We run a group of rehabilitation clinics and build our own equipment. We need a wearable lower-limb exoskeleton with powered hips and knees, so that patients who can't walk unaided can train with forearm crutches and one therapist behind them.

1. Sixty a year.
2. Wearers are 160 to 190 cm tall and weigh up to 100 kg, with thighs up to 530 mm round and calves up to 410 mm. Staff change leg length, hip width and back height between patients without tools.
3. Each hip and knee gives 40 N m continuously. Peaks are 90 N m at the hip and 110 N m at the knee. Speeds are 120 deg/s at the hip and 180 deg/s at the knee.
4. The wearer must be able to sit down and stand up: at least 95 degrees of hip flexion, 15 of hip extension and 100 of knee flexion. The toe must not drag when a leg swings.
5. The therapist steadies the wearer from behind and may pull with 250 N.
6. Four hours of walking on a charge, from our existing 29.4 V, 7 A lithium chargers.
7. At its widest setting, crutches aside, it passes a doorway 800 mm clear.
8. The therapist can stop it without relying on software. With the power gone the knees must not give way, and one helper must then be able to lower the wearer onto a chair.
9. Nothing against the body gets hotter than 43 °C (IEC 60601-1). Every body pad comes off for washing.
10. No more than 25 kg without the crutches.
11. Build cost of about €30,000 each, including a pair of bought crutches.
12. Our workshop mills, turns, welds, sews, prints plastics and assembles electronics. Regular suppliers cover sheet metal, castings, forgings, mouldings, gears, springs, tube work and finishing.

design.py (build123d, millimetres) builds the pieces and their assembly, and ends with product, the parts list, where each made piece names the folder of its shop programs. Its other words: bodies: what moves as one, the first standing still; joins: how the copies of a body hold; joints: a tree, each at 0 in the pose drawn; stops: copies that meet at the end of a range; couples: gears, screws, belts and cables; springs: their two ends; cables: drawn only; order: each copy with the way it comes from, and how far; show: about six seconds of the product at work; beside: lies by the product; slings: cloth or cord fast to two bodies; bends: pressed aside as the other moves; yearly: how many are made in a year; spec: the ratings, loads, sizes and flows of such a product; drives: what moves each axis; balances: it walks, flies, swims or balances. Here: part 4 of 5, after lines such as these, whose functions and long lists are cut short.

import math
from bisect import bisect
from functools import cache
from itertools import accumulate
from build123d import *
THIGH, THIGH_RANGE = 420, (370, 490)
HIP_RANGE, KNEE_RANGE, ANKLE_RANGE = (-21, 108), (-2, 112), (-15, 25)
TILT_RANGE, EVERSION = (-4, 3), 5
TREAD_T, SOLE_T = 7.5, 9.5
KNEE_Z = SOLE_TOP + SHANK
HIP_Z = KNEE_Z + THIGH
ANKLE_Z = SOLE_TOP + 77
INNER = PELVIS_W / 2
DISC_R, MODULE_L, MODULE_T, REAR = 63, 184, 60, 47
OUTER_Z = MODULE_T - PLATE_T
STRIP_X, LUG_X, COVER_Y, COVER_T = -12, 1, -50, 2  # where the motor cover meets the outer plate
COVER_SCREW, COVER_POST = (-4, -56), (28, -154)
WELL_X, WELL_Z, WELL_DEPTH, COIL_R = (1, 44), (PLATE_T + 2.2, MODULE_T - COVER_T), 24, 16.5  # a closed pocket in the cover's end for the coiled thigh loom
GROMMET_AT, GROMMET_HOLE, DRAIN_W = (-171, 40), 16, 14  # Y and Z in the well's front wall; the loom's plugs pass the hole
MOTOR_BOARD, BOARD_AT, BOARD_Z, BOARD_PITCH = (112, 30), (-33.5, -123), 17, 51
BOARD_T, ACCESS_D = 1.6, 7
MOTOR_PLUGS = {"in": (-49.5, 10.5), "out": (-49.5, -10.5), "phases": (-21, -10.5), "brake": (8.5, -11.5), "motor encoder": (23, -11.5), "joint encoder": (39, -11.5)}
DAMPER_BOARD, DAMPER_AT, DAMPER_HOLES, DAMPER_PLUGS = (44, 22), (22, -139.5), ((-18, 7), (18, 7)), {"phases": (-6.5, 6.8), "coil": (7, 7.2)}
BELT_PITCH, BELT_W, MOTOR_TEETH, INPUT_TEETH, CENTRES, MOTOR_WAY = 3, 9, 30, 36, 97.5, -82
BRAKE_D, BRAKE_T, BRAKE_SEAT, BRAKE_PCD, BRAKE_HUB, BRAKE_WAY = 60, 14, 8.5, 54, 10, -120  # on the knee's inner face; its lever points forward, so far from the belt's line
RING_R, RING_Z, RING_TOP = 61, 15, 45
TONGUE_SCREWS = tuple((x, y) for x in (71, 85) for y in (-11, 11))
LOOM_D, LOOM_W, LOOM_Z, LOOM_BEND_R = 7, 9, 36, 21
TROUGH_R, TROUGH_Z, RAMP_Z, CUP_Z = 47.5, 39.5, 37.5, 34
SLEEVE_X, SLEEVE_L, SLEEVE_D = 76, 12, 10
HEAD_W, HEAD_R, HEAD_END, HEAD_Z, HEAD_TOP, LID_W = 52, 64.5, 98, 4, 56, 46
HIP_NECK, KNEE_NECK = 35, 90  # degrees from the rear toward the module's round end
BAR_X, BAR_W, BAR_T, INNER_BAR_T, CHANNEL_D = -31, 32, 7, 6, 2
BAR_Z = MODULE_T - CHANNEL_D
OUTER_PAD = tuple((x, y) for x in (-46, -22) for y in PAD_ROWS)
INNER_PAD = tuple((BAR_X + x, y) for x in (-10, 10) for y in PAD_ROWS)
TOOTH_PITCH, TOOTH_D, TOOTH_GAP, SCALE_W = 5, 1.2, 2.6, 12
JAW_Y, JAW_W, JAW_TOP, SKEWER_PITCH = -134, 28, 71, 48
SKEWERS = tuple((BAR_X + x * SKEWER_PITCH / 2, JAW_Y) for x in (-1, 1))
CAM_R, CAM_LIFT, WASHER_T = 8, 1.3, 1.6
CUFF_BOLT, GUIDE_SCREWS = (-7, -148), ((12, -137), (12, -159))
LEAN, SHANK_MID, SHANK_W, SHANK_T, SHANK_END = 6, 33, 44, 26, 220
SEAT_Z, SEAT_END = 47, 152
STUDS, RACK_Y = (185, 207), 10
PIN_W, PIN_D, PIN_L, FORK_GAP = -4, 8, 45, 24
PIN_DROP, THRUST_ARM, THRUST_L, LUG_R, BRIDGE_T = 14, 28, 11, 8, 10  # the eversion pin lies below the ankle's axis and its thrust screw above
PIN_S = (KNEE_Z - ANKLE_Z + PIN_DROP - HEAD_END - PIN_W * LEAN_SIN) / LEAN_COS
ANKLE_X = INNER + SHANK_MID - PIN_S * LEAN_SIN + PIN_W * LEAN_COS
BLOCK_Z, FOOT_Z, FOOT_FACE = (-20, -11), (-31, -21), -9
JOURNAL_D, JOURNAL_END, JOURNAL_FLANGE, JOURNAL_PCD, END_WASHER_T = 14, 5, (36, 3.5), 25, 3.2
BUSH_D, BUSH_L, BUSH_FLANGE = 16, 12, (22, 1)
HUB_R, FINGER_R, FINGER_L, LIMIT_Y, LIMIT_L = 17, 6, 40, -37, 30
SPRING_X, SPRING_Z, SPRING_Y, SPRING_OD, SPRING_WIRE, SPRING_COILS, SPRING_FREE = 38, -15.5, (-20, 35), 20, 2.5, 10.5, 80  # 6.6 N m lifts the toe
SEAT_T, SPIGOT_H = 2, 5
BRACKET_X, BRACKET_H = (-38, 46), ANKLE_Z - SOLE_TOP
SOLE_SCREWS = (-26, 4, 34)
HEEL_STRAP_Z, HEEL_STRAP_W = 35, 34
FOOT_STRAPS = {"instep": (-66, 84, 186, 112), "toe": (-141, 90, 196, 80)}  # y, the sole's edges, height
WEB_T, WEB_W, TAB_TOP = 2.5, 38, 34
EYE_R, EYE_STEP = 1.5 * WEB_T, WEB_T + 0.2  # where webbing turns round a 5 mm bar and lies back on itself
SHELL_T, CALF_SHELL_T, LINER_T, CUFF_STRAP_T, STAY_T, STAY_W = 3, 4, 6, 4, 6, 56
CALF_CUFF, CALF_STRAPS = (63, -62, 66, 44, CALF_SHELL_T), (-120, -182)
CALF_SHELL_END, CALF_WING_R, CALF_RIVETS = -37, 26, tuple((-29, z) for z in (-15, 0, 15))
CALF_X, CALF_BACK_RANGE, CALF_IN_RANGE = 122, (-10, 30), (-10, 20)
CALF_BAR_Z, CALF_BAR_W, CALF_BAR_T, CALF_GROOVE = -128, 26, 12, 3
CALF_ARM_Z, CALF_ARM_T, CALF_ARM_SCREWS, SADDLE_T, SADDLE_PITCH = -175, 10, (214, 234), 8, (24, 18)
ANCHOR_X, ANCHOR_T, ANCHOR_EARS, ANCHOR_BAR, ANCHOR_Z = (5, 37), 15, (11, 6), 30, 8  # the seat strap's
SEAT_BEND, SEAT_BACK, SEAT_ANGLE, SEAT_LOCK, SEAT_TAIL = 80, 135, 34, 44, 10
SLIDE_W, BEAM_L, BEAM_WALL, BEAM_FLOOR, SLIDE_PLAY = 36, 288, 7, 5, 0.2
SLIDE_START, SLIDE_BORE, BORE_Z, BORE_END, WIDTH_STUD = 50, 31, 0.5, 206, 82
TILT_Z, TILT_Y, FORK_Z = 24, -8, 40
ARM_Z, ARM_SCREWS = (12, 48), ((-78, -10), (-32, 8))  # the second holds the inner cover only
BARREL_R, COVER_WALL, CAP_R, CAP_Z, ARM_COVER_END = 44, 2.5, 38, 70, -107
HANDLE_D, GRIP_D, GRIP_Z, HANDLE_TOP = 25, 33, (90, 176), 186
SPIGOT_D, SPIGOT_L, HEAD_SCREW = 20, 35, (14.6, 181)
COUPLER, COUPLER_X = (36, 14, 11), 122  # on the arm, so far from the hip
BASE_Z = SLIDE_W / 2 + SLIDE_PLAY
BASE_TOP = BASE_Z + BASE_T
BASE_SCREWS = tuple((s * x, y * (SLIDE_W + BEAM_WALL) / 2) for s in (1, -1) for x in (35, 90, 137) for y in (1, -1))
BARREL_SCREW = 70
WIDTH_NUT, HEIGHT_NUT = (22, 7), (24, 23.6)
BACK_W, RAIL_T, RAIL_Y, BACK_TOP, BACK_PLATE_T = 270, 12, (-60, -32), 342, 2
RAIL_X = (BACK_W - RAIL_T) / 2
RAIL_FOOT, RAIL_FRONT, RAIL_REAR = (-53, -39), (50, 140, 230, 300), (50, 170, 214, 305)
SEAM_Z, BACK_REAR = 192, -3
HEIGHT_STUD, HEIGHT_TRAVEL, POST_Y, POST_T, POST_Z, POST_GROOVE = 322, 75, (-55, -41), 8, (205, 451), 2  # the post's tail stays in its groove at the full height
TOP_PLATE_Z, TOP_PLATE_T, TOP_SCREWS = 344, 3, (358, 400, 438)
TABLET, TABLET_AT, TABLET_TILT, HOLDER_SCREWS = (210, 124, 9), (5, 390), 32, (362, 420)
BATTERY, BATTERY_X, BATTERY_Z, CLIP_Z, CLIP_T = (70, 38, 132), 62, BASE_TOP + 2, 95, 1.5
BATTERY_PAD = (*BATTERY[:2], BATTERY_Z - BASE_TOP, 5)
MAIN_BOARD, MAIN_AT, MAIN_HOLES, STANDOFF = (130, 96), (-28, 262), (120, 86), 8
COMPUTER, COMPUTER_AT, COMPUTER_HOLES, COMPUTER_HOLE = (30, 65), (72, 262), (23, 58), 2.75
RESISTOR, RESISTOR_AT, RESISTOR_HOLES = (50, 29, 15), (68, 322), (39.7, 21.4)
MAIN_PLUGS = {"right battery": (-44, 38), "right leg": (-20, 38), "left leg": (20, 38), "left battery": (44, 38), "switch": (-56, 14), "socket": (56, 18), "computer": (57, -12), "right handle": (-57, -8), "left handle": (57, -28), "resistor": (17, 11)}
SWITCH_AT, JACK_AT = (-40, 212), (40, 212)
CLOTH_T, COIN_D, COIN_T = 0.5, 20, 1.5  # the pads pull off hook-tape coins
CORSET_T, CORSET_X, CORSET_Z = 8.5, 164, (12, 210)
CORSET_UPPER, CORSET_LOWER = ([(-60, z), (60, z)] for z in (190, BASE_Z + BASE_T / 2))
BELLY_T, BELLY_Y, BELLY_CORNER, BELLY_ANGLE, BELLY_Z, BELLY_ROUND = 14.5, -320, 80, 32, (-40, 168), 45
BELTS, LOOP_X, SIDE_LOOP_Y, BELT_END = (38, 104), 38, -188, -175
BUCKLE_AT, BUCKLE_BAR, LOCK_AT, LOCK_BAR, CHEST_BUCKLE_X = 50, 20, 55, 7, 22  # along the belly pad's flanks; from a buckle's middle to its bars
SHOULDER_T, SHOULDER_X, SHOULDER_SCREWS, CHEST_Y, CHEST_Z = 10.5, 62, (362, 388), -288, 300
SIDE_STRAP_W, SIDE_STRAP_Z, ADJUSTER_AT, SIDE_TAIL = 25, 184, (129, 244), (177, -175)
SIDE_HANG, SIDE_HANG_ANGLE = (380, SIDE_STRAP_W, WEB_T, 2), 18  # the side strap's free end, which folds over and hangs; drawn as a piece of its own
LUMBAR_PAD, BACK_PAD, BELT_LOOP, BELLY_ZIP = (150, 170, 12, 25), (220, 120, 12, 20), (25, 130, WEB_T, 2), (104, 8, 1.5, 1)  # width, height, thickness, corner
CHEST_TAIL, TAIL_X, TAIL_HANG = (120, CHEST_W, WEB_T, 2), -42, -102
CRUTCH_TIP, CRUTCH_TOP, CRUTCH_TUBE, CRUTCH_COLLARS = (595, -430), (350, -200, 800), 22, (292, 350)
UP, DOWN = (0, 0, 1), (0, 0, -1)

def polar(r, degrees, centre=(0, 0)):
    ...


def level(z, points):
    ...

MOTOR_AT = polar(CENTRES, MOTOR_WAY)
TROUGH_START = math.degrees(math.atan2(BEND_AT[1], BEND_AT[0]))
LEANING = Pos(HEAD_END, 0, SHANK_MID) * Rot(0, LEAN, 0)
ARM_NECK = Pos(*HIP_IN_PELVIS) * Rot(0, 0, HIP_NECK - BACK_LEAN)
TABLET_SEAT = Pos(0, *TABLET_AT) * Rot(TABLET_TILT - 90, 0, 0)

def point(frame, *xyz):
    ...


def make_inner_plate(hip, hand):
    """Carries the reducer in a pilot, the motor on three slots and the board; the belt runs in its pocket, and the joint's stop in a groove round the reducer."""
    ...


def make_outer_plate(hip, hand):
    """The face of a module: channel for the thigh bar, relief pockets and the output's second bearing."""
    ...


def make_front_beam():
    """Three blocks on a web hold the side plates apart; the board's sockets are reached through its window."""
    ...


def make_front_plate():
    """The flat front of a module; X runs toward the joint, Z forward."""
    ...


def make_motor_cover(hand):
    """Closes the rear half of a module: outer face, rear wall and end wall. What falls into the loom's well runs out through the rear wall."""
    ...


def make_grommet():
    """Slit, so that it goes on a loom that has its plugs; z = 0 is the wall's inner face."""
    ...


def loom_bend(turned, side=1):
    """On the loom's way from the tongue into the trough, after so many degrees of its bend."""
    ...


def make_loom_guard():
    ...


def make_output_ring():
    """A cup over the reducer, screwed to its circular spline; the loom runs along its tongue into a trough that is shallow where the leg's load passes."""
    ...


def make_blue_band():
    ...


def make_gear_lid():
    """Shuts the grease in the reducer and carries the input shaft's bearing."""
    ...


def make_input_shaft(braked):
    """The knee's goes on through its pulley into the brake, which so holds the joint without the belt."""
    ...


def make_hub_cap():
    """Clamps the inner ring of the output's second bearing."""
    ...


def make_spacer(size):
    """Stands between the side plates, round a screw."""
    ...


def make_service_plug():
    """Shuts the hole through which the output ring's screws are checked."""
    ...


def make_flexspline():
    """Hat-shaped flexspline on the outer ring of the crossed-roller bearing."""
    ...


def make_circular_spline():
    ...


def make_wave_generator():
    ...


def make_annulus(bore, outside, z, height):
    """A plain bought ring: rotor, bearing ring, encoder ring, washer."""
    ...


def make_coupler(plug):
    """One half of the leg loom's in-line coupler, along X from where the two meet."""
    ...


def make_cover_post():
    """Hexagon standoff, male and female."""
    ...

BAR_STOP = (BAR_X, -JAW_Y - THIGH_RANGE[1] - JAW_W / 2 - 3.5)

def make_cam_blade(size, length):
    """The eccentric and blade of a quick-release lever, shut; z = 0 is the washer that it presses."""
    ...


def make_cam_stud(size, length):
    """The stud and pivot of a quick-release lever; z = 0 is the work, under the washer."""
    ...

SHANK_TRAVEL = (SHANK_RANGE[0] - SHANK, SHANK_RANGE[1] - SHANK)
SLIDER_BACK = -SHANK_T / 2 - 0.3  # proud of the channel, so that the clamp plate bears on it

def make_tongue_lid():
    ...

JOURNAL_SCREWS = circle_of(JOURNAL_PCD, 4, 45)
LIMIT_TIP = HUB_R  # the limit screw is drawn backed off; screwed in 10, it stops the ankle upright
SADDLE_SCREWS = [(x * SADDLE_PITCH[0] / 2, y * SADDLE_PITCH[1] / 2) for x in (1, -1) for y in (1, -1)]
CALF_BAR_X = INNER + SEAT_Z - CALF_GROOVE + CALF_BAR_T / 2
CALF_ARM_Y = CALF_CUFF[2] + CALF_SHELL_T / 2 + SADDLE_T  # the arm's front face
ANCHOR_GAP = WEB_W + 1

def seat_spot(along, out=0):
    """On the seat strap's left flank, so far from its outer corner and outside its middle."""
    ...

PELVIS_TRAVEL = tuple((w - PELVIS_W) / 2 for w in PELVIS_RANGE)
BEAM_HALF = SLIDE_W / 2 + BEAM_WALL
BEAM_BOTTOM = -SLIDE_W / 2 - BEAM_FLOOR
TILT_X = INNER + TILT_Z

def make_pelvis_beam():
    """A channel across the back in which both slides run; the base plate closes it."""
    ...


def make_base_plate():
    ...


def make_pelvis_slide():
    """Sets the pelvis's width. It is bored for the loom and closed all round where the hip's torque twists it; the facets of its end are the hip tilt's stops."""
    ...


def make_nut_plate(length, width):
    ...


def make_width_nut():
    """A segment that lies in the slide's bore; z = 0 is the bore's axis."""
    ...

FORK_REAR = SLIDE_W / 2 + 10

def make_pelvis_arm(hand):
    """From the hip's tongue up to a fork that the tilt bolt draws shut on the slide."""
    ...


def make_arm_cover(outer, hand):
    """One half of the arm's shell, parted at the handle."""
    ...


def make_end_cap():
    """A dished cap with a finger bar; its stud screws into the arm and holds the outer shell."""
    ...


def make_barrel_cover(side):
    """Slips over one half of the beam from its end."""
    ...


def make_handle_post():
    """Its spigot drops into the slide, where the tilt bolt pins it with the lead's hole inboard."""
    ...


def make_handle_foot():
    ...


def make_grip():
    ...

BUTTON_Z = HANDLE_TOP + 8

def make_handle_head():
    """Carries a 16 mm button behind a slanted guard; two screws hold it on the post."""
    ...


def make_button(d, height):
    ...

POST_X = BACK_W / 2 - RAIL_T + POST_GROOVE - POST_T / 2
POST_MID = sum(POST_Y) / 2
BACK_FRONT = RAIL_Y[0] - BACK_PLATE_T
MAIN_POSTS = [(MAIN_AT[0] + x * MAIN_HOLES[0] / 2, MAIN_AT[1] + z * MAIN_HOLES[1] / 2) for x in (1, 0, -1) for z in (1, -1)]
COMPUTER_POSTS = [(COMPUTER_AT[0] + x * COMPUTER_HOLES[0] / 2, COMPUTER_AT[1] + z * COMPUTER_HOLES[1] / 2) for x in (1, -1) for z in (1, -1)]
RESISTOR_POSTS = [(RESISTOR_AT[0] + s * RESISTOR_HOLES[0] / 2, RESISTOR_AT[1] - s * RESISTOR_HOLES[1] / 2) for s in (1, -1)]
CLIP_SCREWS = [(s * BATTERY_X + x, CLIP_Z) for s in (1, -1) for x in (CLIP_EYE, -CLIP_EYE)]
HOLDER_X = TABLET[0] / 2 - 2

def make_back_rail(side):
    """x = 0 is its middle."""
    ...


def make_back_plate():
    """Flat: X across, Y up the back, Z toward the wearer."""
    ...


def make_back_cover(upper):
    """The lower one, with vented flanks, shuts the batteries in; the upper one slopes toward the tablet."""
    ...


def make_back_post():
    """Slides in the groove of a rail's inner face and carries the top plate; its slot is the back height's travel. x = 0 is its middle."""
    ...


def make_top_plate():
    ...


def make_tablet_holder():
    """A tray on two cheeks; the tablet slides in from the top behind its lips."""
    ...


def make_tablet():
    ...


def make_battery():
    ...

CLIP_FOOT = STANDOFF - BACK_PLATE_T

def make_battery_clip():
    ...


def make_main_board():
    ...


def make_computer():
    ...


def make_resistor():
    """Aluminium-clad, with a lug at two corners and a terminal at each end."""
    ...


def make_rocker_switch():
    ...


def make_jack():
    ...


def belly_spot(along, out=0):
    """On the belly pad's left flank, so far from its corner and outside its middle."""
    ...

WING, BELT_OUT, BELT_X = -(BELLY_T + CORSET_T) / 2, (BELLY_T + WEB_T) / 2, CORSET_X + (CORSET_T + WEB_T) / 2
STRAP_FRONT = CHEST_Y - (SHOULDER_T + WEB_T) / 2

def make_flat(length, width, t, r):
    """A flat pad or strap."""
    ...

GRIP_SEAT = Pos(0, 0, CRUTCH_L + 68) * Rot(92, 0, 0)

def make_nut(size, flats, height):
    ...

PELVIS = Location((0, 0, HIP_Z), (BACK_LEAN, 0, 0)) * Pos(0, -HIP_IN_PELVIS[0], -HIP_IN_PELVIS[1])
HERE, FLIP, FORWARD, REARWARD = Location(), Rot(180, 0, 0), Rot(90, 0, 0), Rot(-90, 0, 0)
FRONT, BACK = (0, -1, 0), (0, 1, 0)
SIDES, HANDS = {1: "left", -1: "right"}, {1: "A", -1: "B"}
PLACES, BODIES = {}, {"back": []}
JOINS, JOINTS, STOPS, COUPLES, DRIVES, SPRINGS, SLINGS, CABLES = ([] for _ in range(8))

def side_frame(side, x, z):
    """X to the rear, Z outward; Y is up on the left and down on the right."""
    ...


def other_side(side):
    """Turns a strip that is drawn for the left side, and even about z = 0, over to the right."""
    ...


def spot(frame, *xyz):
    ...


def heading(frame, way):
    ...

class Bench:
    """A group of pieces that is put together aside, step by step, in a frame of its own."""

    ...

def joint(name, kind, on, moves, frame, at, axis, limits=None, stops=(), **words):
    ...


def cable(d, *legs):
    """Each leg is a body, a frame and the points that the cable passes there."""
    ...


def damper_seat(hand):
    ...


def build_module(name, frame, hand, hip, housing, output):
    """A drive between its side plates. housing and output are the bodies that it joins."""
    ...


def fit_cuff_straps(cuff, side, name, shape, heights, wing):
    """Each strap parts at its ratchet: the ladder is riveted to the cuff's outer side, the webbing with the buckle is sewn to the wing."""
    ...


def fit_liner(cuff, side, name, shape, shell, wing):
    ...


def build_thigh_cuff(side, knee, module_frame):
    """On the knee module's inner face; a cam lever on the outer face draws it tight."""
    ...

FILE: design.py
def build_thigh(side):
    """Two modules, joined by a bar on each face and a toothed jaw on two skewers."""
    name = SIDES[side]
    upper, lower, at_hip, at_knee = f"{name} thigh", f"{name} lower thigh", side_frame(side, INNER, HIP_Z), side_frame(side, INNER, KNEE_Z)
    knee, _ = build_module(f"{name} knee", at_knee, -side, False, lower, f"{name} shank")
    hip, face = build_module(f"{name} hip", at_hip, side, True, upper, f"{name} arm")
    bar = knee.put(f"Thigh bar {name}")
    knee.screws("Sunk screw", 5, 16, [(x, -side * y, BAR_Z + BAR_T) for x, y in OUTER_PAD], UP)
    knee.put("Inner bar", Pos(BAR_X, 0) * Rot(0, 0, 90 + 90 * side), DOWN)
    knee.screws("Sunk screw", 5, 16, [(x, -side * y, -INNER_BAR_T) for x, y in INNER_PAD], DOWN)
    (stop,) = knee.screws("Cap screw", 4, 5, [(BAR_STOP[0], -side * BAR_STOP[1], BAR_Z + BAR_T - TOOTH_D)], UP)
    build_thigh_cuff(side, knee, at_knee)
    hip.take(knee, (0, -side, 0), 200)
    for hand, body, at in ((side, upper, HERE), (-side, lower, at_hip.inverse() * at_knee)):  # the coiled loom is drawn through each cover's grommet and plugged in first
        lid = Bench(f"{body} cover", at_hip * at, body)
        cover = lid.put(f"Motor cover {HANDS[hand]}")
        lid.put("Loom grommet", Pos(WELL_X[0] - COVER_T, hand * GROMMET_AT[0], GROMMET_AT[1]) * Rot(0, 90, 0), (-1, 0, 0), 8, snap=cover)
        hip.take(lid, (1, 0, 0), 120)
        hip.screws("Button screw", 3, 8, [point(at, x, hand * y, MODULE_T) for x, y in (COVER_SCREW, COVER_POST)], UP, body)
    hip.put("Nut jaw", Pos(BAR_X, side * JAW_Y, -INNER_BAR_T) * FLIP, DOWN)
    jaw = hip.put("Toothed jaw", Pos(BAR_X, side * JAW_Y, BAR_Z + BAR_T), body=f"{name} jaw")
    opened = {}
    for k, (x, y) in enumerate(SKEWERS, 1):
        _, lever, washer, opens = hip.cam_lever(f"{name} thigh lever {k}", "Skewer", "Skewer lever", Pos(x, side * y, JAW_TOP) * Rot(0, 0, -90 * side), work=f"{name} jaw")
        opened.update(opens)
    joint(f"{name} jaw", "slide", upper, f"{name} jaw", at_hip, (BAR_X, side * JAW_Y, JAW_TOP), UP, (0, CAM_LIFT), [[jaw, bar], [washer, lever]], after=opened, holds_by=[lever, washer])
    joint(f"{name} thigh length", "slide", upper, lower, at_hip, (BAR_X, side * JAW_Y, BAR_Z), (0, -side, 0), [v - THIGH for v in THIGH_RANGE], [[bar, face], [stop, jaw]],
          after={**opened, f"{name} jaw": CAM_LIFT}, holds_by=[jaw, bar])
    hip.put("Strap anchor", Pos(0, side * CUFF_BOLT[1]) * FLIP, DOWN, 30)
    hip.screws("Sunk screw", 4, 25, [(x, side * y, -ANCHOR_T) for x, y in GUIDE_SCREWS], DOWN)
    return hip


def fit_spring_seat(bench, at, way):
    bench.put("Spring seat", Plane(at, z_dir=way).location, way, 15)
    bench.screws("Cap screw", 4, 12, [Vector(at) + Vector(way) * (SEAT_T + SPIGOT_H)], way)


def build_foot(side):
    name = SIDES[side]
    ankle = side_frame(side, ANKLE_X, ANKLE_Z)
    foot = Bench(f"{name} foot", HERE, f"{name} foot")
    sole = foot.put(f"Sole {name}")
    bracket = foot.put(f"Foot bracket {name}", ankle)
    foot.screws("Sunk screw", 5, 20, [(side * (ANKLE_X + FOOT_Z[1]), y, TREAD_T) for y in SOLE_SCREWS], DOWN)
    foot.put("Ankle pin", ankle, (-side, 0, 0), 45)
    foot.screws("Sunk screw", 4, 12, [point(ankle, *p, FOOT_Z[0] - JOURNAL_FLANGE[1]) for p in JOURNAL_SCREWS], (-side, 0, 0))
    fit_spring_seat(foot, point(ankle, SPRING_X, side * (SPRING_Y[0] - SEAT_T), SPRING_Z), UP)
    foot.put("Limit screw", Pos(point(ankle, LIMIT_TIP, side * LIMIT_Y, SPRING_Z - 1)) * REARWARD, BACK, 40)
    straps, across = {}, Rot(0, 0, 90 + 90 * side)
    for which, (y, inside, outside, top) in FOOT_STRAPS.items():
        at = Pos(side * (inside + outside) / 2, y) * across
        straps[which] = foot.put(f"{which.capitalize()} strap", at * FORWARD, (-side, 0, 0), 40)
        if which == "instep":
            foot.pad("Instep pad", at * FORWARD, FRONT, 70, [(point(at, 0, 0, top - WEB_T / 2), DOWN, straps[which], "sew")])
        tab = foot.put("Foot tab", Pos(side * outside, y) * across * FORWARD, (side, 0, 0), 30)
        foot.strap_screws(4, 10, [(side * x, y, TREAD_T - WEB_T) for x in (inside + 10, outside - 10)], DOWN)
        JOINS.append([foot.ratchet(f"{which.capitalize()} ladder strap", at * FORWARD, at * Pos(0, 0, top + WEB_T / 2) * Rot(0, 0, 180), UP, straps[which]), tab, "sew"])
    foot.put("Heel strap", Pos(0, 0, HEEL_STRAP_Z) * other_side(side), BACK, 150, sew=straps["instep"])
    foot.strap_screws(4, 10, [(side * (ANKLE_X + FOOT_Z[1]), BRACKET_X[1] + WEB_T, HEEL_STRAP_Z)], BACK)
    foot.put(f"Tread {name}", way=DOWN, glue=sole)

    hinge = Bench(f"{name} ankle", ankle, f"{name} ankle block")
    block = hinge.put(f"Ankle block {name}")
    fit_spring_seat(hinge, (SPRING_X, side * (SPRING_Y[1] + SEAT_T), SPRING_Z), (0, -side, 0))
    for at, way in ((Pos(0, 0, BLOCK_Z[0]), DOWN), (Pos(0, 0, JOURNAL_END - BUSH_FLANGE[1] - 0.1) * FLIP, UP)):
        hinge.put("Ankle bush", at, way, 25, press=block)
    hinge.take(foot, DOWN)
    hinge.put("End washer", Pos(0, 0, JOURNAL_END), UP, 20, foot.body)
    hinge.screws("Sunk screw", 5, 12, [(0, 0, JOURNAL_END + END_WASHER_T)], UP, foot.body)
    spring = hinge.copy("Ankle spring", Pos(SPRING_X, side * SPRING_Y[0], SPRING_Z) * Rot(-90 * side, 0, 0), foot.body)
    SPRINGS.append({"copy": spring, "from": [foot.body, spot(ankle, SPRING_X, side * SPRING_Y[0], SPRING_Z)], "to": [hinge.body, spot(ankle, SPRING_X, side * SPRING_Y[1], SPRING_Z)]})
    joint(f"{name} ankle", "hinge", hinge.body, foot.body, ankle, (0, 0, FOOT_Z[1]), (0, 0, side), ANKLE_RANGE, [[block, bracket]] * 2, holds_by="load")
    return hinge, block, spring


def build_shank(side):
    """The telescopic shank with its cuff, ankle and foot."""
    name = SIDES[side]
    shank = Bench(f"{name} shank", side_frame(side, INNER, KNEE_Z) * Rot(0, 0, -side * KNEE_NECK), f"{name} shank")
    lower = Bench(f"{name} lower shank", shank.frame * LEANING, f"{name} lower shank")
    slider = lower.put("Shank slider")
    ankle, block, spring = build_foot(side)
    lower.take(ankle, DOWN)
    pin, rear = Pos(PIN_S, 0, PIN_W) * Rot(90 * side, 0, 0), (0, side, 0)
    for piece, z in (("Washer M8", SHANK_W / 2), ("Eversion pin", SHANK_W / 2 + WASHER_T)):
        lower.put(piece, pin * Pos(0, 0, z), (0, -side, 0), 70)
    for piece, z in (("Washer M6", SHANK_W / 2), ("Lock nut M6", SHANK_W / 2 + WASHER_T)):
        lower.put(piece, pin * FLIP * Pos(0, 0, z), rear, 20)
    lower.step([spring], rear, 30)  # it stands in the way of the pin's nut, and goes in after it
    lower.put("Eversion screw", Pos(PIN_S - THRUST_ARM, 0, PIN_W + LUG_R), UP, 25)
    shank.put("Shank")
    shank.take(lower, heading(LEANING, (1, 0, 0)), 220)
    clamp, opened = f"{name} shank clamp", {}
    plate = shank.put("Clamp plate", LEANING, heading(LEANING, DOWN), 30, clamp)
    levers = [shank.cam_lever(f"{name} shank lever {k}", "Shank lever M6x35", "Shank lever blade", LEANING * Pos(s, 0, SHANK_T / 2) * Rot(0, 0, 90 * side), clamp, shank.body) for k, s in enumerate(STUDS, 1)]
    for _, blade, washer, opens in levers:
        opened.update(opens)
    joint(clamp, "slide", shank.body, clamp, lower.frame, (STUDS[0], 0, SLIDER_BACK), DOWN, (0, CAM_LIFT), [[plate, slider], [blade, washer]], after=opened, holds_by=[blade, washer])
    joint(f"{name} shank length", "slide", shank.body, lower.body, lower.frame, (STUDS[0], 0, 0), (1, 0, 0), SHANK_TRAVEL, [[slider, lever[0]] for lever in levers[::-1]], after={**opened, clamp: CAM_LIFT}, holds_by=[plate, slider])
    joint(f"{name} eversion", "hinge", lower.body, ankle.body, lower.frame, (PIN_S, 0, PIN_W), FRONT, (0, EVERSION), [[block, slider]] * 2, holds_by=[slider, block])

    cuff = Bench(f"{name} calf cuff", Pos(side * CALF_X, 0, KNEE_Z), f"{name} calf cuff")
    shell = cuff.put(f"Calf shell {name}")
    cuff.put("Calf saddle", Pos(0, CALF_ARM_Y - SADDLE_T, CALF_ARM_Z) * REARWARD, BACK)
    cuff.screws("Sunk screw", 5, 10, [(x, CALF_CUFF[2] - CALF_SHELL_T / 2, CALF_ARM_Z + z) for x, z in SADDLE_SCREWS], FRONT)
    wing = cuff.put(f"Calf wing {name}", way=BACK, travel=110)
    cuff.rivets(2 * CALF_SHELL_T, [(side * x, CALF_CUFF[2] + 1.5 * CALF_SHELL_T, CALF_ARM_Z + z) for x, z in CALF_RIVETS], BACK, washers=True)
    fit_cuff_straps(cuff, side, "Calf", CALF_CUFF, CALF_STRAPS, wing)
    fit_liner(cuff, side, "Calf", CALF_CUFF, shell, wing)
    holder = Bench(f"{name} calf bracket", Pos(0, 0, KNEE_Z + CALF_BAR_Z), f"{name} calf bracket")
    bracket = holder.put("Calf bracket", other_side(side))
    arm = holder.put("Calf arm", Pos(0, CALF_ARM_Y + CALF_ARM_T * (side > 0)) * Rot(0, 0, 90 - 90 * side) * FORWARD, BACK, 20)
    holder.screws("Button screw", 6, 20, [(side * x, CALF_ARM_Y + CALF_ARM_T, 0) for x in CALF_ARM_SCREWS], BACK)
    holder.take(cuff, FRONT)
    behind = Pos(side * CALF_X, CALF_ARM_Y + CALF_ARM_T, CALF_ARM_Z - CALF_BAR_Z) * REARWARD * Rot(0, 0, 90 - 90 * side)
    stud, _, _, opened = holder.cam_lever(f"{name} calf width lever", "Cuff lever M6x17", "Lever blade", behind, cuff.body)
    joint(f"{name} calf width", "slide", holder.body, cuff.body, holder.frame * behind, (0, 0, 0), (-1, 0, 0), CALF_IN_RANGE, [[arm, stud]] * 2, after=opened, holds_by=[stud, arm])
    shank.take(holder, (0, side, 0), 220)
    stud, _, _, opened = shank.cam_lever(f"{name} calf depth lever", "Cuff lever M8x24", "Calf lever blade", Pos(-CALF_BAR_Z, 0, SEAT_Z - CALF_GROOVE + CALF_BAR_T) * Rot(0, 0, 90 * side))
    joint(f"{name} calf depth", "slide", shank.body, holder.body, holder.frame, (side * CALF_BAR_X, 0, 0), BACK, CALF_BACK_RANGE, [[bracket, stud]] * 2, after=opened, holds_by=[stud, bracket])
    return shank


def close_tongue(leg, neck, body, loom=False):
    """At the hip the lid squeezes a slit rubber sleeve on the loom, which is its grip; the sleeve is stuck in the tongue's channel."""
    if loom:
        leg.put("Loom sleeve", neck * Pos(SLEEVE_X, 0, LOOM_Z + LOOM_W / 2) * Rot(0, 90, 0), body=body, glue=next(name for name in BODIES[body] if name.startswith("Output ring")))
    leg.put("Tongue lid", neck, body=body)
    leg.screws("Cap screw", 5, 45, [point(neck, *p, HEAD_TOP - 5.5) for p in TONGUE_SCREWS], UP, body)


def build_leg(side):
    name = SIDES[side]
    leg, shank = build_thigh(side), build_shank(side)
    leg.take(shank, DOWN, 60)
    close_tongue(leg, leg.frame.inverse() * shank.frame, shank.body)
    body, seat = f"{name} arm", leg.frame.inverse() * PELVIS * side_frame(side, INNER, 0)
    arm = leg.put(f"Pelvis arm {name}", seat, DOWN, 60, body)
    close_tongue(leg, Rot(0, 0, side * HIP_NECK), body, loom=True)
    coupler = Rot(0, 0, side * HIP_NECK) * Pos(COUPLER_X, 0, LOOM_Z + COUPLER[2] / 2)  # it is reached under the outer cover
    JOINS.append([leg.step([leg.copy("Loom socket", coupler, body), leg.copy("Loom plug", coupler, body)], UP, 30)[0], arm, "glue"])
    fit_arm_cover(leg, side, False)
    return leg, arm


def fit_arm_cover(bench, side, outer):
    name, seat = SIDES[side], bench.frame.inverse() * PELVIS * side_frame(side, INNER, 0)
    half, z, way, screws = ("Outer", ARM_Z[1] + 8, heading(seat, UP), ARM_SCREWS[:1]) if outer else ("Inner", ARM_Z[0] - 8, heading(seat, DOWN), ARM_SCREWS)
    bench.put(f"{half} arm cover {name}", seat, way, 60, f"{name} arm")
    bench.screws("Cap screw", 3, 14, [point(seat, x, side * y, z) for x, y in screws], way, f"{name} arm")
    if outer:
        (stud,) = bench.screws("Stud", 6, 25, [point(seat, 0, 0, FORK_Z + 26)], way, f"{name} arm")
        bench.put("End cap", seat, way, 40, f"{name} arm", glue=stud)


def build_handle(side):
    name = SIDES[side]
    handle, top = (Bench(f"{name} {what}", PELVIS * Pos(side * TILT_X, 0), f"{name} pelvis slide") for what in ("handle", "handle head"))
    post = handle.put("Handle post", Rot(0, 0, 90 - 90 * side))
    handle.put("Handle foot", travel=150, glue=post)
    handle.put("Grip", travel=120, glue=post)
    top.put("Handle head")
    top.put("Pause button" if side > 0 else "Emergency stop button", Pos(0, 0, BUTTON_Z))
    top.put("Button nut", Pos(0, 0, BUTTON_Z - 6), DOWN, 40)
    handle.take(top)
    for s in SIDES:
        handle.screws("Button screw", 3, 6, [(s * HEAD_SCREW[0], 0, HEAD_SCREW[1])], (s, 0, 0))
    return handle


def build_back():
    back = Bench("back", PELVIS, "back")
    frame = Bench("back frame", PELVIS, "back")
    base = frame.put("Base plate")
    for side, name in SIDES.items():
        frame.put(f"Back rail {name}", Pos(side * RAIL_X, 0))
    frame.screws("Sunk screw", 5, 20, [(s * RAIL_X, y, BASE_Z) for s in SIDES for y in RAIL_FOOT], DOWN)
    back.put("Pelvis beam")
    back.take(frame)
    back.screws("Sunk screw", 4, 16, level(BASE_TOP, BASE_SCREWS), UP)
    panel = Bench("back panel", PELVIS, "back")
    plate = panel.put("Back plate", Pos(0, RAIL_Y[0]) * FORWARD)
    panel.clinch("Standoff", plate, [Pos(x, BACK_FRONT, z) * REARWARD for x, z in MAIN_POSTS + RESISTOR_POSTS + CLIP_SCREWS], FRONT)
    panel.clinch("Standoff M2.5", plate, [Pos(x, BACK_FRONT, z) * REARWARD for x, z in COMPUTER_POSTS], FRONT)
    panel.clinch("Clinch nut M4", plate, [Pos(x, RAIL_Y[0], z) * REARWARD for x, z in CORSET_UPPER], BACK)
    for piece, (x, z), posts, t, size in (("Main board", MAIN_AT, MAIN_POSTS, BOARD_T, 3), ("Computer", COMPUTER_AT, COMPUTER_POSTS, BOARD_T, 2.5), ("Braking resistor", RESISTOR_AT, RESISTOR_POSTS, 2, 3)):
        panel.put(piece, Pos(x, BACK_FRONT + STANDOFF, z) * REARWARD, BACK)
        panel.screws("Button screw", size, 8, [(x, BACK_FRONT + STANDOFF + t, z) for x, z in posts], BACK)
    back.take(panel, FRONT)
    back.screws("Button screw", 4, 8, [(s * RAIL_X, BACK_FRONT, z) for s in SIDES for z in RAIL_FRONT], FRONT)
    for side in SIDES:
        bay = Pos(side * BATTERY_X, RAIL_Y[0] + BATTERY[1] / 2)
        back.put("Battery pad", bay * Pos(0, 0, BASE_TOP), BACK, glue=base)
        back.put("Battery", bay * Pos(0, 0, BATTERY_Z), BACK)
        back.put("Battery clip", Pos(side * BATTERY_X, RAIL_Y[0], CLIP_Z), BACK)
    back.screws("Button screw", 3, 6, [(x, RAIL_Y[0] + CLIP_FOOT + CLIP_T, z) for x, z in CLIP_SCREWS], BACK)

    top = Bench("upper back", PELVIS, "upper back")
    top.clinch("Clinch nut M5", top.put("Top plate", Pos(0, POST_Y[0]) * FORWARD), [Pos(s * SHOULDER_X, POST_Y[0], z) * REARWARD for s in SIDES for z in SHOULDER_SCREWS], BACK)
    posts = top.step([top.copy("Back post", Pos(s * POST_X, 0)) for s in SIDES], BACK)
    top.screws("Button screw", 4, 10, [(s * POST_X, POST_Y[0] - TOP_PLATE_T, z) for s in SIDES for z in TOP_SCREWS], FRONT)
    back.take(top, UP, 150)
    opened = {}
    for (side, name), post in zip(SIDES.items(), posts):
        back.put("Height nut plate", Pos(side * (POST_X - POST_T / 2), POST_MID, HEIGHT_STUD) * Rot(0, -90 * side, 0), BACK)
        stud, _, _, opens = back.cam_lever(f"{name} height lever", "Height lever M6x24", "Lever blade", Pos(side * BACK_W / 2, POST_MID, HEIGHT_STUD) * Rot(0, 90 * side, 0) * Rot(0, 0, 90 - 90 * side))
        opened.update(opens)
    joint("back height", "slide", "back", top.body, PELVIS, (0, POST_MID, HEIGHT_STUD), UP, (0, HEIGHT_TRAVEL), [[post, stud]] * 2, after=opened, holds_by=[stud, post])
    return back


def close_back(back):
    """Once the looms and the handles' leads are plugged in."""
    lid = Bench("upper cover", PELVIS, "back")
    cover = lid.put("Upper back cover")
    lid.put("Main switch", Pos(SWITCH_AT[0], BACK_REAR, SWITCH_AT[1]) * REARWARD, BACK, 30, snap=cover)
    lid.put("Charging socket", Pos(JACK_AT[0], BACK_REAR, JACK_AT[1]) * REARWARD, BACK, 30)
    lid.put("Socket nut", Pos(JACK_AT[0], BACK_REAR - 2, JACK_AT[1]) * FORWARD, FRONT, 20)
    back.put("Lower back cover", way=((0, 0, BARREL_R + 1 - BASE_TOP), (0, 90, 0)))  # from behind over the barrel, then down
    back.take(lid, BACK)
    back.screws("Cap screw", 3, 20, [(s * RAIL_X, RAIL_Y[1] + 15, z) for s in SIDES for z in RAIL_REAR], BACK)
    tray = Bench("tablet tray", PELVIS, "upper back")
    holder, eyes = tray.put("Tablet holder"), [(s * HOLDER_X, z) for s in SIDES for z in HOLDER_SCREWS]
    JOINS.extend([insert, holder, "press"] for insert in tray.step([tray.copy("Insert M4", Pos(x, POST_Y[0], z) * FORWARD) for x, z in eyes], FRONT, 20))
    tray.put("Tablet", TABLET_SEAT, heading(TABLET_SEAT, FRONT), 150, rests=holder)
    back.take(tray, BACK)
    back.screws("Button screw", 4, 8, [(x, POST_Y[0] - TOP_PLATE_T, z) for x, z in eyes], FRONT, tray.body)


def hang_leg(back, side):
    name, outward, turned = SIDES[side], (side, 0, 0), Rot(0, 0, 90 - 90 * side)
    back.put(f"Barrel cover {name}", way=outward, travel=170)
    back.screws("Cap screw", 4, 12, [(side * BARREL_SCREW, BEAM_HALF + 6, 0)], BACK)
    runner = Bench(f"{name} pelvis slide", PELVIS, f"{name} pelvis slide")
    slide = runner.put("Pelvis slide", turned)
    runner.put("Width nut", Pos(side * WIDTH_STUD, 0, BORE_Z), (-side, 0, 0), 60, "back")
    back.take(runner, outward, 130)
    stud, _, _, opened = back.cam_lever(f"{name} width lever", "Width lever M6x15", "Lever blade", turned * Pos(WIDTH_STUD, 0, BEAM_BOTTOM) * Rot(0, 180, 0))
    leg, arm = build_leg(side)
    back.take(leg, outward, 80)
    back.take(build_handle(side), UP, 80)
    back.screws("Cap screw", 10, 60, [(side * TILT_X, FORK_REAR, TILT_Y)], BACK, f"{name} arm")
    fit_arm_cover(back, side, True)  # once the handle's lead lies in the slide
    joint(f"{name} pelvis width", "slide", "back", runner.body, PELVIS, (side * WIDTH_STUD, 0, 0), outward, PELVIS_TRAVEL, [[slide, stud]] * 2, after=opened, holds_by=[stud, slide])
    joint(f"{name} hip tilt", "hinge", runner.body, f"{name} arm", PELVIS, (side * TILT_X, 0, TILT_Y), (0, -side, 0), TILT_RANGE, [[arm, slide]] * 2, holds_by=[arm, slide])

def fit_harness(back):
    corset = back.put("Corset", way=FRONT)
    for length, row in ((8, CORSET_UPPER), (12, CORSET_LOWER)):
        back.strap_screws(4, length, [(x, BACK_FRONT - WEB_T, z) for x, z in row], FRONT)
    rows, wall = (CORSET_Z[0] + 30, CORSET_Z[1] - 30), CORSET_X + CORSET_T / 2 - WEB_T
    cover = back.pad("Corset lining", HERE, UP, 200, [(p, out, corset, "sew") for s in SIDES for z in rows for p, out in (((s * 30, BACK_FRONT - WEB_T, z), FRONT), ((s * wall, SIDE_LOOP_Y, z), (-s, 0, 0)))])
    for piece, (w, h, t, _), y, z, base, how in (("Lumbar pad", LUMBAR_PAD, BACK_FRONT - CORSET_T, sum(CORSET_Z) / 2, cover, "sew"), ("Back pad", BACK_PAD, BACK_FRONT, (CORSET_Z[1] + BACK_TOP) / 2, "Back plate-1", "glue")):
        coins = [((s * (w / 2 - COIN_D), y, z + k * (h / 2 - 2 * COIN_D)), FRONT, base, how) for s in SIDES for k in SIDES]
        back.pad(piece, Pos(0, y, z) * FORWARD, FRONT, 40, coins, Pos(0, 0, t - CLOTH_T))
    front = Bench("belly pad", PELVIS, "back")  # it comes off at its buckles and is washed whole
    pad = front.put("Belly pad")
    front.put("Belly lining cover", way=BACK, glue=front.put("Belly lining", way=BACK, glue=pad))
    front.put("Belly zip", Pos(0, BELLY_Y - BELLY_T / 2, sum(BELTS) / 2) * FORWARD, FRONT, 20, sew=pad)
    back.take(front, FRONT)
    flank = lambda side, along, z: Pos(side * belly_spot(along, BELLY_T / 2)[0], belly_spot(along, BELLY_T / 2)[1], z) * Rot(0, 0, side * BELLY_ANGLE) * FORWARD * Rot(0, 0, 90 - 90 * side)
    belts = []
    for z in BELTS:
        socket, plug = back.step([back.copy(piece, flank(1, BUCKLE_AT, z)) for piece in ("Belt buckle", "Belt buckle plug")], FRONT, 30)
        lock = back.put("Ladder lock", flank(-1, LOCK_AT, z), FRONT, 30)
        belts.append([back.put("Waist belt", Pos(0, 0, z), "threaded", sew=[pad, socket, lock]),
                      back.put("Belt tab", Pos(0, 0, z), "threaded", sew=[corset, plug]), back.put("Belt strap", Pos(0, 0, z), "threaded", sew=corset, tie=lock)])
    for side in SIDES:
        back.put("Belt loop", Pos(side * LOOP_X, BELLY_Y - BELLY_T / 2 - WEB_T, sum(BELTS) / 2) * FORWARD, FRONT, 20, sew=[row[0] for row in belts])
        back.put("Belt loop", Pos(side * (BELT_X + WEB_T / 2), SIDE_LOOP_Y, sum(BELTS) / 2 + 10) * Rot(0, 0, 90 * side) * FORWARD, UP, 150, sew=[row[1 if side > 0 else 2] for row in belts])
    straps, chest_face = [], STRAP_FRONT + WEB_T / 2
    for side, name in SIDES.items():
        straps.append(back.put(f"Shoulder strap {name}", side_frame(1, 0, 0), FRONT, 60, "upper back"))
        foam = back.put(f"Shoulder pad {name}", side_frame(1, 0, 0), (side, 0, 0), 120, "upper back", glue=straps[-1])  # the strap unscrews for washing
        back.put(f"Shoulder pad cover {name}", side_frame(1, 0, 0), (side, 0, 0), 120, "upper back", glue=foam)
        back.strap_screws(5, 10, [(side * SHOULDER_X, POST_Y[0] - TOP_PLATE_T - WEB_T, z) for z in SHOULDER_SCREWS], FRONT, "upper back")
        adjuster = back.put("Strap adjuster", Pos(side * ADJUSTER_AT[0], chest_face, ADJUSTER_AT[1]) * FORWARD * Rot(0, 0, 90 - 90 * side), FRONT, 30, "upper back", sew=straps[-1])
        side_strap = back.put(f"Side strap {name}", way="threaded", tie=adjuster)
        back.strap_screws(5, 12, [(side * (BACK_W / 2 + WEB_T), POST_MID, SIDE_STRAP_Z)], (side, 0, 0))
        SLINGS.append([side_strap, "back", "upper back"])
        fold = Plane((side * (SIDE_TAIL[0] + WEB_T / 2), SIDE_TAIL[1] - SIDE_STRAP_W / 2, ADJUSTER_AT[1]), x_dir=(0, *polar(1, -90 - SIDE_HANG_ANGLE)), z_dir=(side, 0, 0))
        back.put("Side strap tail", fold.location * Pos(SIDE_HANG[0] / 2 - 10, 0), (side, 0, 0), 20, sew=side_strap)
    socket, plug = back.step([back.copy(piece, Pos(CHEST_BUCKLE_X, chest_face, CHEST_Z) * FORWARD, "upper back") for piece in ("Chest buckle", "Chest buckle plug")], FRONT, 30)
    back.put("Chest tab", Pos(0, 0, CHEST_Z), "threaded", body="upper back", sew=[straps[0], plug])
    chest = back.put("Chest strap", Pos(0, 0, CHEST_Z), "threaded", body="upper back", sew=straps[1], tie=socket)
    back.put("Chest strap tail", Pos(TAIL_X, STRAP_FRONT - EYE_STEP - WEB_T / 2, CHEST_Z) * FORWARD * Rot(0, 0, TAIL_HANG) * Pos(CHEST_TAIL[0] / 2 - 8, 0), FRONT, 30, "upper back", sew=chest)
    upright, seat_z = PELVIS.inverse(), HIP_Z + CUFF_BOLT[1]
    locks = []
    for side, name in SIDES.items():
        at, thigh, up = upright * Pos(0, 0, seat_z) * other_side(side), f"{name} thigh", heading(upright, (0, 0, -side))
        sewn = Bench(f"{name} seat tab", PELVIS, thigh)
        locks.append(sewn.put("Ladder lock", at * Pos(seat_spot(SEAT_LOCK, -WEB_T / 2)) * Rot(0, 0, 180 - SEAT_ANGLE) * FORWARD))
        tab = sewn.put("Seat tab", at, "threaded", sew=locks[-1])
        back.take(sewn, heading(upright, BACK), 60)
        head = point(upright, side * (INNER - ANCHOR_Z), ANCHOR_BAR, seat_z - side * (ANCHOR_GAP / 2 + ANCHOR_EARS[1]))
        back.put("Seat bar", Plane(head, z_dir=up).location, up, 70, thigh, tie=tab)  # through the tab's sewn eye
    seat = back.put("Seat strap", upright * Pos(0, 0, seat_z), "threaded", body="left thigh", tie=locks)
    SLINGS.append([seat, "left thigh", "right thigh"])


def stand_crutch(back, side):
    tip, top = Vector(side * CRUTCH_TIP[0], CRUTCH_TIP[1], 8), Vector(side * CRUTCH_TOP[0], *CRUTCH_TOP[1:])
    seat = PELVIS.inverse() * Plane(tip, x_dir=Vector(BACK).cross(top - tip), z_dir=top - tip).location
    places = [("Crutch tube", HERE), ("Crutch tip", HERE), ("Crutch head", HERE), ("Crutch grip end", GRIP_SEAT), *(("Crutch collar", Pos(0, 0, z)) for z in CRUTCH_COLLARS)]
    return back.step([back.copy(piece, seat * at) for piece, at in places], (side, 0, 0), 100)


BENCH = build_back()
for leg_side in SIDES:
    hang_leg(BENCH, leg_side)
close_back(BENCH)
fit_harness(BENCH)
CRUTCHES = [name for leg_side in SIDES for name in stand_crutch(BENCH, leg_side)]

# ================================================================ Electrics
# Battery rail: two 7S2P packs, 25.55 V (21 to 29.4), on XT60 plugs, each behind a 20 A fuse on the main board. They stay in and are charged together; each pack's own
#   protection board reads its thermistor. The charging socket (10 A) feeds the rail through two diodes, 7 A; a charger in it holds the relay open.
# Logic rails, through the main switch: 12 V 1 A (relay, chopper's gate), 5 V 1 A (computer), 3.3 V 0.2 A (controller, CAN, inertial sensor).
# The stop has two channels, one for each contact of its button, and the main switch lies in both. The first is the coil of the 30 A relay of the drive rail. The second is the
#   safe rail (battery voltage, 1 A), which alone feeds the motor boards' gate supplies, the brakes' coils and the dampers' relays. Either stops the motors.
# Without the safe rail each knee's brake holds 162 N m at the reducer's input, whatever becomes of the belt, and the damper at every hip and knee shorts its motor's phases. Once the
#   two release levers are latched over, the knees sink at about 12 degrees a second under 49 N m. Each start tries the brakes with the motors, and so finds a lever that was left over.
# Drive rail: the controller switches it to the safe rail through 47 ohms and a 50 mA resettable fuse before the relay closes, and gives up if it doesn't rise; it is measured, so that
#   a welded contact is found at each start. Above 31 V a chopper puts the braking resistor across it (4.6 A, 140 W). Each leg has an XT30 socket, which takes no battery plug,
#   and a 20 A fuse; the drives draw 15 A a leg at most.
# A leg's loom (7 mm, flex-rated: 2 x 1.5 mm2, the safe rail and a CAN pair) runs through the pelvis slide and a coupler on the arm to the hip's motor board, and a coiled loom on to the knee's.
# Each motor board: a three-phase bridge (8 A, 23 A peak) on hybrid capacitors (368 uF, 8.5 A of ripple), an MR30 plug (15 A, 30 A peak) and a lead of 3 x 1.5 mm2; 12 V for its gates;
#   3.3 V and SPI for the motor encoder (its lead also carries the winding's thermistor) and the joint encoder; a 24 V 0.35 A switch for the brake, which at the hips feeds the damper's relay alone. The phases' lead and the
#   brake's branch to the damper board. The brake lies beside the wearer's knee and must stay cool: a timer circuit, not the controller, has its switch chop the rail, to 24 V for the 0.2 s that release it, then to 12 V.
# The pause button is read by the main board, the computer by its serial lead; the tablet is linked by Wi-Fi.
# The leads end in keyed plugs, and the looms are tied to the cover posts and spacers; the plugs on the boards and the ties are left out
PLUG_H = 8


def wire_module(frame, hand, body, braked):
    """The leads inside one module; gives two helpers, for cable legs at its board's plugs and through points in its frame."""
    board = frame * Pos(BOARD_AT[0], hand * BOARD_AT[1], BOARD_Z + BOARD_T) * Rot(0, 0, 90 * hand)
    plug = lambda which: (body, board, (*MOTOR_PLUGS[which], 1), (*MOTOR_PLUGS[which], PLUG_H))
    way = lambda *points: (body, frame, *((x, hand * y, z) for x, y, z in points))
    slot_at = lambda r, z, across=0: (*polar(across, MOTOR_WAY, polar(r, MOTOR_WAY - 90, MOTOR_AT)), z)
    cable(5, plug("phases"), way((-28, -126, 37), slot_at(37, 37, 5), slot_at(30, 36.7, 2.3), slot_at(25, 36.7, 2.3)))
    cable(2, plug("motor encoder"), way(slot_at(35, 38.3, -2.8), slot_at(28, 38.5, -2.8), slot_at(19.2, 38.5, -2.8)))
    cable(2, plug("joint encoder"), way((-23, -76, 40), (-24, -64, 52), *((*polar(r, a), z) for r, a, z in ((50, -124, 54.3), (37, -130, 54.3), (27, -130, 53), (20.5, -130, 49), (15.2, -130, 48.5)))))
    if braked:
        under = [(*polar(r, MOTOR_WAY + a), z) for r, a, z in ((58, BRAKE_WAY / 2, 6), (49, BRAKE_WAY / 2, 6), (38, -76, 6), (29, -106, 6), (25, BRAKE_WAY, 3), (25, BRAKE_WAY, 0))]
        cable(2, plug("brake"), way((-33, -102, 35), (-33, -76, 34), (-32, -63, 25), (-35, -59, 12), (-44, -48, 6), *under))
    damper = lambda which: (body, frame * damper_seat(hand), (*DAMPER_PLUGS[which], BOARD_T + PLUG_H), (*DAMPER_PLUGS[which], BOARD_T + 1))
    past_spacer = ((-12, -137, 40), (2, -134, 40)) if braked else ((-10, -144, 38), (3, -142, 38))  # the M6 spacer stands elsewhere in the hip
    cable(4, plug("phases"), way(*past_spacer), damper("phases"))
    cable(2, plug("brake"), way((-18, -122, 35), (-2, -127, 35)), damper("coil"))
    return plug, way


def wire_leg(side):
    name, main = SIDES[side], PELVIS * Pos(MAIN_AT[0], BACK_FRONT + STANDOFF + BOARD_T, MAIN_AT[1]) * REARWARD
    plug = lambda which: ("back", main, (*MAIN_PLUGS[which], 1), (*MAIN_PLUGS[which], PLUG_H))
    back = lambda body, *points: (body, PELVIS, *((side * x, y, z) for x, y, z in points))
    hip_plug, hip = wire_module(side_frame(side, INNER, HIP_Z), side, f"{name} thigh", False)
    knee_plug, knee = wire_module(side_frame(side, INNER, KNEE_Z), -side, f"{name} lower thigh", True)
    ending, lying = lambda leg: (*leg[:2], *leg[:1:-1]), TROUGH_Z + LOOM_D / 2 + 0.1
    arm = lambda *points: (f"{name} arm", PELVIS * side_frame(side, INNER, 0), *((x, side * y, z) for x, y, z in points))
    neck = lambda *points: arm(*(point(ARM_NECK, *p) for p in points))
    coupler = lambda way, out: (COUPLER_X + way * (COUPLER[0] / 2 + out), 0, LOOM_Z + COUPLER[2] / 2)
    tongue = neck(coupler(-1, 0), (SLEEVE_X + SLEEVE_L / 2, 0, LOOM_Z + LOOM_W / 2), *((*loom_bend(turned), z) for turned, z in ((0, 39.8), (30, 40.5), (90 - TROUGH_START, 42.8))))
    # The bow between the batteries is the slack for the pelvis's width. Round the hip the loom lies like a clock spring, which opens as the hip flexes.
    wrap = [(TROUGH_R, a, lying) for a in range(80, 231, 30)] + [(48.5, 255, 46.5), (44, 280, 49.5), *((39, a, 49.5) for a in range(310, 521, 30)), (42, 550, 50), (51, 578, 50)]
    cable(LOOM_D, plug(f"{name} leg"), back("back", (9, -20, 195), (10, -42, 150), (11, -43, 105), (12, -20, 60), (17, -10, 29), (30, -4, 11), (50, -3, 5)),
          back(f"{name} pelvis slide", (110, -3, 4), (150, -1, -4), (175, 0, -7), (190, -1, -1), (197, -4, 15)), arm((-11, 29, -1), (-22, 35, 14), (-35, 35, 33)), neck(coupler(1, 12), coupler(1, 0)))
    cable(LOOM_D, tongue, hip(*((*polar(r, a), z) for r, a, z in wrap), (-36, -60, 50), (-32, -110, 49), (-33, -148, 45)), ending(hip_plug("in")))
    # The thigh loom is heat-set in a spiral, which lies in the two wells at the shortest setting.
    middle, ends, count = (WELL_X[1] - COIL_R - LOOM_D / 2 - 0.5, sum(WELL_Z) / 2), (GROMMET_AT[0], -THIGH - GROMMET_AT[0]), 28
    coil = [(*polar(COIL_R, 90 - 360 * 3.5 * k / count, middle), ends[0] + (ends[1] - ends[0]) * k / count) for k in range(count + 1)]
    through = [(x, *GROMMET_AT) for x in (-8, WELL_X[0] + 2)]
    cable(LOOM_D, hip_plug("out"), hip(*through, *((u, y, v) for u, v, y in coil[:count // 2])), knee(*((u, -THIGH - y, v) for u, v, y in coil[count // 2:]), *through[::-1]), ending(knee_plug("in")))
    cable(5, plug(f"{name} battery"), back("back", (BATTERY_X - 8, -26, 196), (BATTERY_X, -40, BATTERY_Z + BATTERY[2] + 10), (BATTERY_X, -40, BATTERY_Z + BATTERY[2])))
    cable(3, plug(f"{name} handle"), back("back", *([(32, -18, 250)] if side > 0 else [(74, -24, 250), (38, -27, 216)]), (19, -14, 190), (19, -12, 130), (24, -11, 70), (33, -9, 33), (42, -2, 18), (58, 6, 9)),
          back(f"{name} pelvis slide", (110, 6, 6), (182, 6, 5), (195, 6, 13), (201, 4, 27), (TILT_X - HANDLE_D / 2, 0, SLIDE_W / 2 + 20), (TILT_X - 1, 0, SLIDE_W / 2 + 34), (TILT_X, 0, BUTTON_Z - 40), (TILT_X, 0, BUTTON_Z - 26)))
    if side > 0:
        cable(3, plug("switch"), ("back", PELVIS, (SWITCH_AT[0] - 36, -24, SWITCH_AT[1] + 20), (SWITCH_AT[0] - 20, BACK_REAR - 16, SWITCH_AT[1] + 3), (SWITCH_AT[0] - 6, BACK_REAR - 15, SWITCH_AT[1])))
        cable(3, plug("socket"), ("back", PELVIS, (JACK_AT[0], BACK_REAR - 22, JACK_AT[1] + 4), (JACK_AT[0], BACK_REAR - 13, JACK_AT[1])))
        terminal = lambda s: (RESISTOR_AT[0] + s * (RESISTOR[0] / 2 + 9), BACK_FRONT + STANDOFF + RESISTOR[2] / 2, RESISTOR_AT[1])
        cable(2, plug("resistor"), ("back", PELVIS, (6, -26, 284), (24, -34, 314), terminal(-1)))
        cable(2, plug("resistor"), ("back", PELVIS, (12, -25, 276), (60, -30, 298), (98, -34, 306), terminal(1)))
        cable(3, plug("computer"), ("back", PELVIS, ((MAIN_AT[0] + MAIN_PLUGS["computer"][0] + COMPUTER_AT[0]) / 2, -30, COMPUTER_AT[1] + 4), (COMPUTER_AT[0], -40, COMPUTER_AT[1]), (COMPUTER_AT[0], -48.4, COMPUTER_AT[1])))


for leg_side in SIDES:
    wire_leg(leg_side)


if __name__ == "__main__":
    assembly = Compound(children=[
        *[place * make_pelvis_beam() for place in PLACES["Pelvis beam"]],  # Pelvis beam
        *[place * make_base_plate() for place in PLACES["Base plate"]],  # Base plate
        *[place * make_back_rail(1) for place in PLACES["Back rail left"]],  # Back rail left
        *[place * make_back_rail(-1) for place in PLACES["Back rail right"]],  # Back rail right
        *[place * make_back_plate() for place in PLACES["Back plate"]],  # Back plate
        *[place * make_annulus(3, 4.2, 0, STANDOFF) for place in PLACES["Standoff"]],  # Standoff
        *[place * make_annulus(2.5, 4.2, 0, STANDOFF) for place in PLACES["Standoff M2.5"]],  # Standoff M2.5
        *[place * make_main_board() for place in PLACES["Main board"]],  # Main board
        *[place * make_computer() for place in PLACES["Computer"]],  # Computer
        *[place * make_resistor() for place in PLACES["Braking resistor"]],  # Braking resistor
        *[place * make_flat(*BATTERY_PAD) for place in PLACES["Battery pad"]],  # Battery pad
        *[place * make_battery() for place in PLACES["Battery"]],  # Battery
        *[place * make_battery_clip() for place in PLACES["Battery clip"]],  # Battery clip
        *[place * make_back_cover(True) for place in PLACES["Upper back cover"]],  # Upper back cover
        *[place * make_back_cover(False) for place in PLACES["Lower back cover"]],  # Lower back cover
        *[place * make_rocker_switch() for place in PLACES["Main switch"]],  # Main switch
        *[place * make_jack() for place in PLACES["Charging socket"]],  # Charging socket
        *[place * make_nut(8, 13, 4) for place in PLACES["Socket nut"]],  # Socket nut
        *[place * make_back_post() for place in PLACES["Back post"]],  # Back post
        *[place * make_top_plate() for place in PLACES["Top plate"]],  # Top plate
        *[place * make_tablet_holder() for place in PLACES["Tablet holder"]],  # Tablet holder
        *[place * make_annulus(4, 5, -6, 6) for place in PLACES["Insert M4"]],  # Insert M4
        *[place * make_tablet() for place in PLACES["Tablet"]],  # Tablet
        *[place * make_nut_plate(*HEIGHT_NUT) for place in PLACES["Height nut plate"]],  # Height nut plate
        *[place * make_cam_stud(6, 24) for place in PLACES["Height lever M6x24"]],  # Height lever M6x24
        *[place * make_cam_blade(6, 55) for place in PLACES["Lever blade"]],  # Lever blade
        *[place * make_barrel_cover(1) for place in PLACES["Barrel cover left"]],  # Barrel cover left
        *[place * make_barrel_cover(-1) for place in PLACES["Barrel cover right"]],  # Barrel cover right
        *[place * make_pelvis_slide() for place in PLACES["Pelvis slide"]],  # Pelvis slide
        *[place * make_width_nut() for place in PLACES["Width nut"]],  # Width nut
        *[place * make_coupler(False) for place in PLACES["Loom socket"]],  # Loom socket
        *[place * make_coupler(True) for place in PLACES["Loom plug"]],  # Loom plug
        *[place * make_cam_stud(6, 15) for place in PLACES["Width lever M6x15"]],  # Width lever M6x15
        *[place * make_handle_post() for place in PLACES["Handle post"]],  # Handle post
        *[place * make_handle_foot() for place in PLACES["Handle foot"]],  # Handle foot
        *[place * make_grip() for place in PLACES["Grip"]],  # Grip
        *[place * make_handle_head() for place in PLACES["Handle head"]],  # Handle head
        *[place * make_button(24, 22) for place in PLACES["Emergency stop button"]],  # Emergency stop button
        *[place * make_button(20, 10) for place in PLACES["Pause button"]],  # Pause button
        *[place * make_annulus(16, 19.5, 0, 3) for place in PLACES["Button nut"]],  # Button nut
        *[place * make_pelvis_arm(1) for place in PLACES["Pelvis arm left"]],  # Pelvis arm left
        *[place * make_pelvis_arm(-1) for place in PLACES["Pelvis arm right"]],  # Pelvis arm right
        *[place * make_arm_cover(False, 1) for place in PLACES["Inner arm cover left"]],  # Inner arm cover left
        *[place * make_arm_cover(False, -1) for place in PLACES["Inner arm cover right"]],  # Inner arm cover right
        *[place * make_arm_cover(True, 1) for place in PLACES["Outer arm cover left"]],  # Outer arm cover left
        *[place * make_arm_cover(True, -1) for place in PLACES["Outer arm cover right"]],  # Outer arm cover right
        *[place * make_end_cap() for place in PLACES["End cap"]],  # End cap
        *[place * make_tongue_lid() for place in PLACES["Tongue lid"]],  # Tongue lid
        *[place * make_annulus(LOOM_D, SLEEVE_D, 0, SLEEVE_L) for place in PLACES["Loom sleeve"]],  # Loom sleeve
        *[place * make_loom_guard() for place in PLACES["Loom guard"]],  # Loom guard
        *[place * make_inner_plate(True, 1) for place in PLACES["Hip inner plate A"]],  # Hip inner plate A
        *[place * make_inner_plate(True, -1) for place in PLACES["Hip inner plate B"]],  # Hip inner plate B
        *[place * make_inner_plate(False, 1) for place in PLACES["Knee inner plate A"]],  # Knee inner plate A
        *[place * make_inner_plate(False, -1) for place in PLACES["Knee inner plate B"]],  # Knee inner plate B
        *[place * make_outer_plate(True, 1) for place in PLACES["Hip plate A"]],  # Hip plate A
        *[place * make_outer_plate(True, -1) for place in PLACES["Hip plate B"]],  # Hip plate B
        *[place * make_outer_plate(False, 1) for place in PLACES["Knee plate A"]],  # Knee plate A
        *[place * make_outer_plate(False, -1) for place in PLACES["Knee plate B"]],  # Knee plate B
        *[place * make_front_beam() for place in PLACES["Front beam"]],  # Front beam
        *[place * make_front_plate() for place in PLACES["Front plate"]],  # Front plate
        *[place * make_spacer(4) for place in PLACES["Spacer M4"]],  # Spacer M4
        *[place * make_spacer(6) for place in PLACES["Spacer M6"]],  # Spacer M6
        *[place * make_motor_cover(1) for place in PLACES["Motor cover A"]],  # Motor cover A
        *[place * make_motor_cover(-1) for place in PLACES["Motor cover B"]],  # Motor cover B
        *[place * make_grommet() for place in PLACES["Loom grommet"]],  # Loom grommet
        *[place * make_cover_post() for place in PLACES["Cover post"]],  # Cover post
        *[place * make_service_plug() for place in PLACES["Service plug"]],  # Service plug
        *[place * make_hub_cap() for place in PLACES["Hub cap"]],  # Hub cap
        *[place * make_output_ring() for place in PLACES["Output ring"]],  # Output ring
        *[place * make_blue_band() for place in PLACES["Blue band"]],  # Blue band
        *[place * make_annulus(14.04, 26, RING_TOP, 1.5) for place in PLACES["Joint encoder ring"]],  # Joint encoder ring
        *[place * make_annulus(16, 30, OUTER_Z + 1.5, 2.5) for place in PLACES["Joint encoder head"]],  # Joint encoder head
        *[place * make_flexspline() for place in PLACES["Flexspline"]],  # Flexspline
        *[place * make_circular_spline() for place in PLACES["Circular spline"]],  # Circular spline
        *[place * make_wave_generator() for place in PLACES["Wave generator"]],  # Wave generator
        *[place * make_input_shaft(False) for place in PLACES["Hip input shaft"]],  # Hip input shaft
        *[place * make_input_shaft(True) for place in PLACES["Knee input shaft"]],  # Knee input shaft
        *[place * make_gear_lid() for place in PLACES["Reducer lid"]],  # Reducer lid
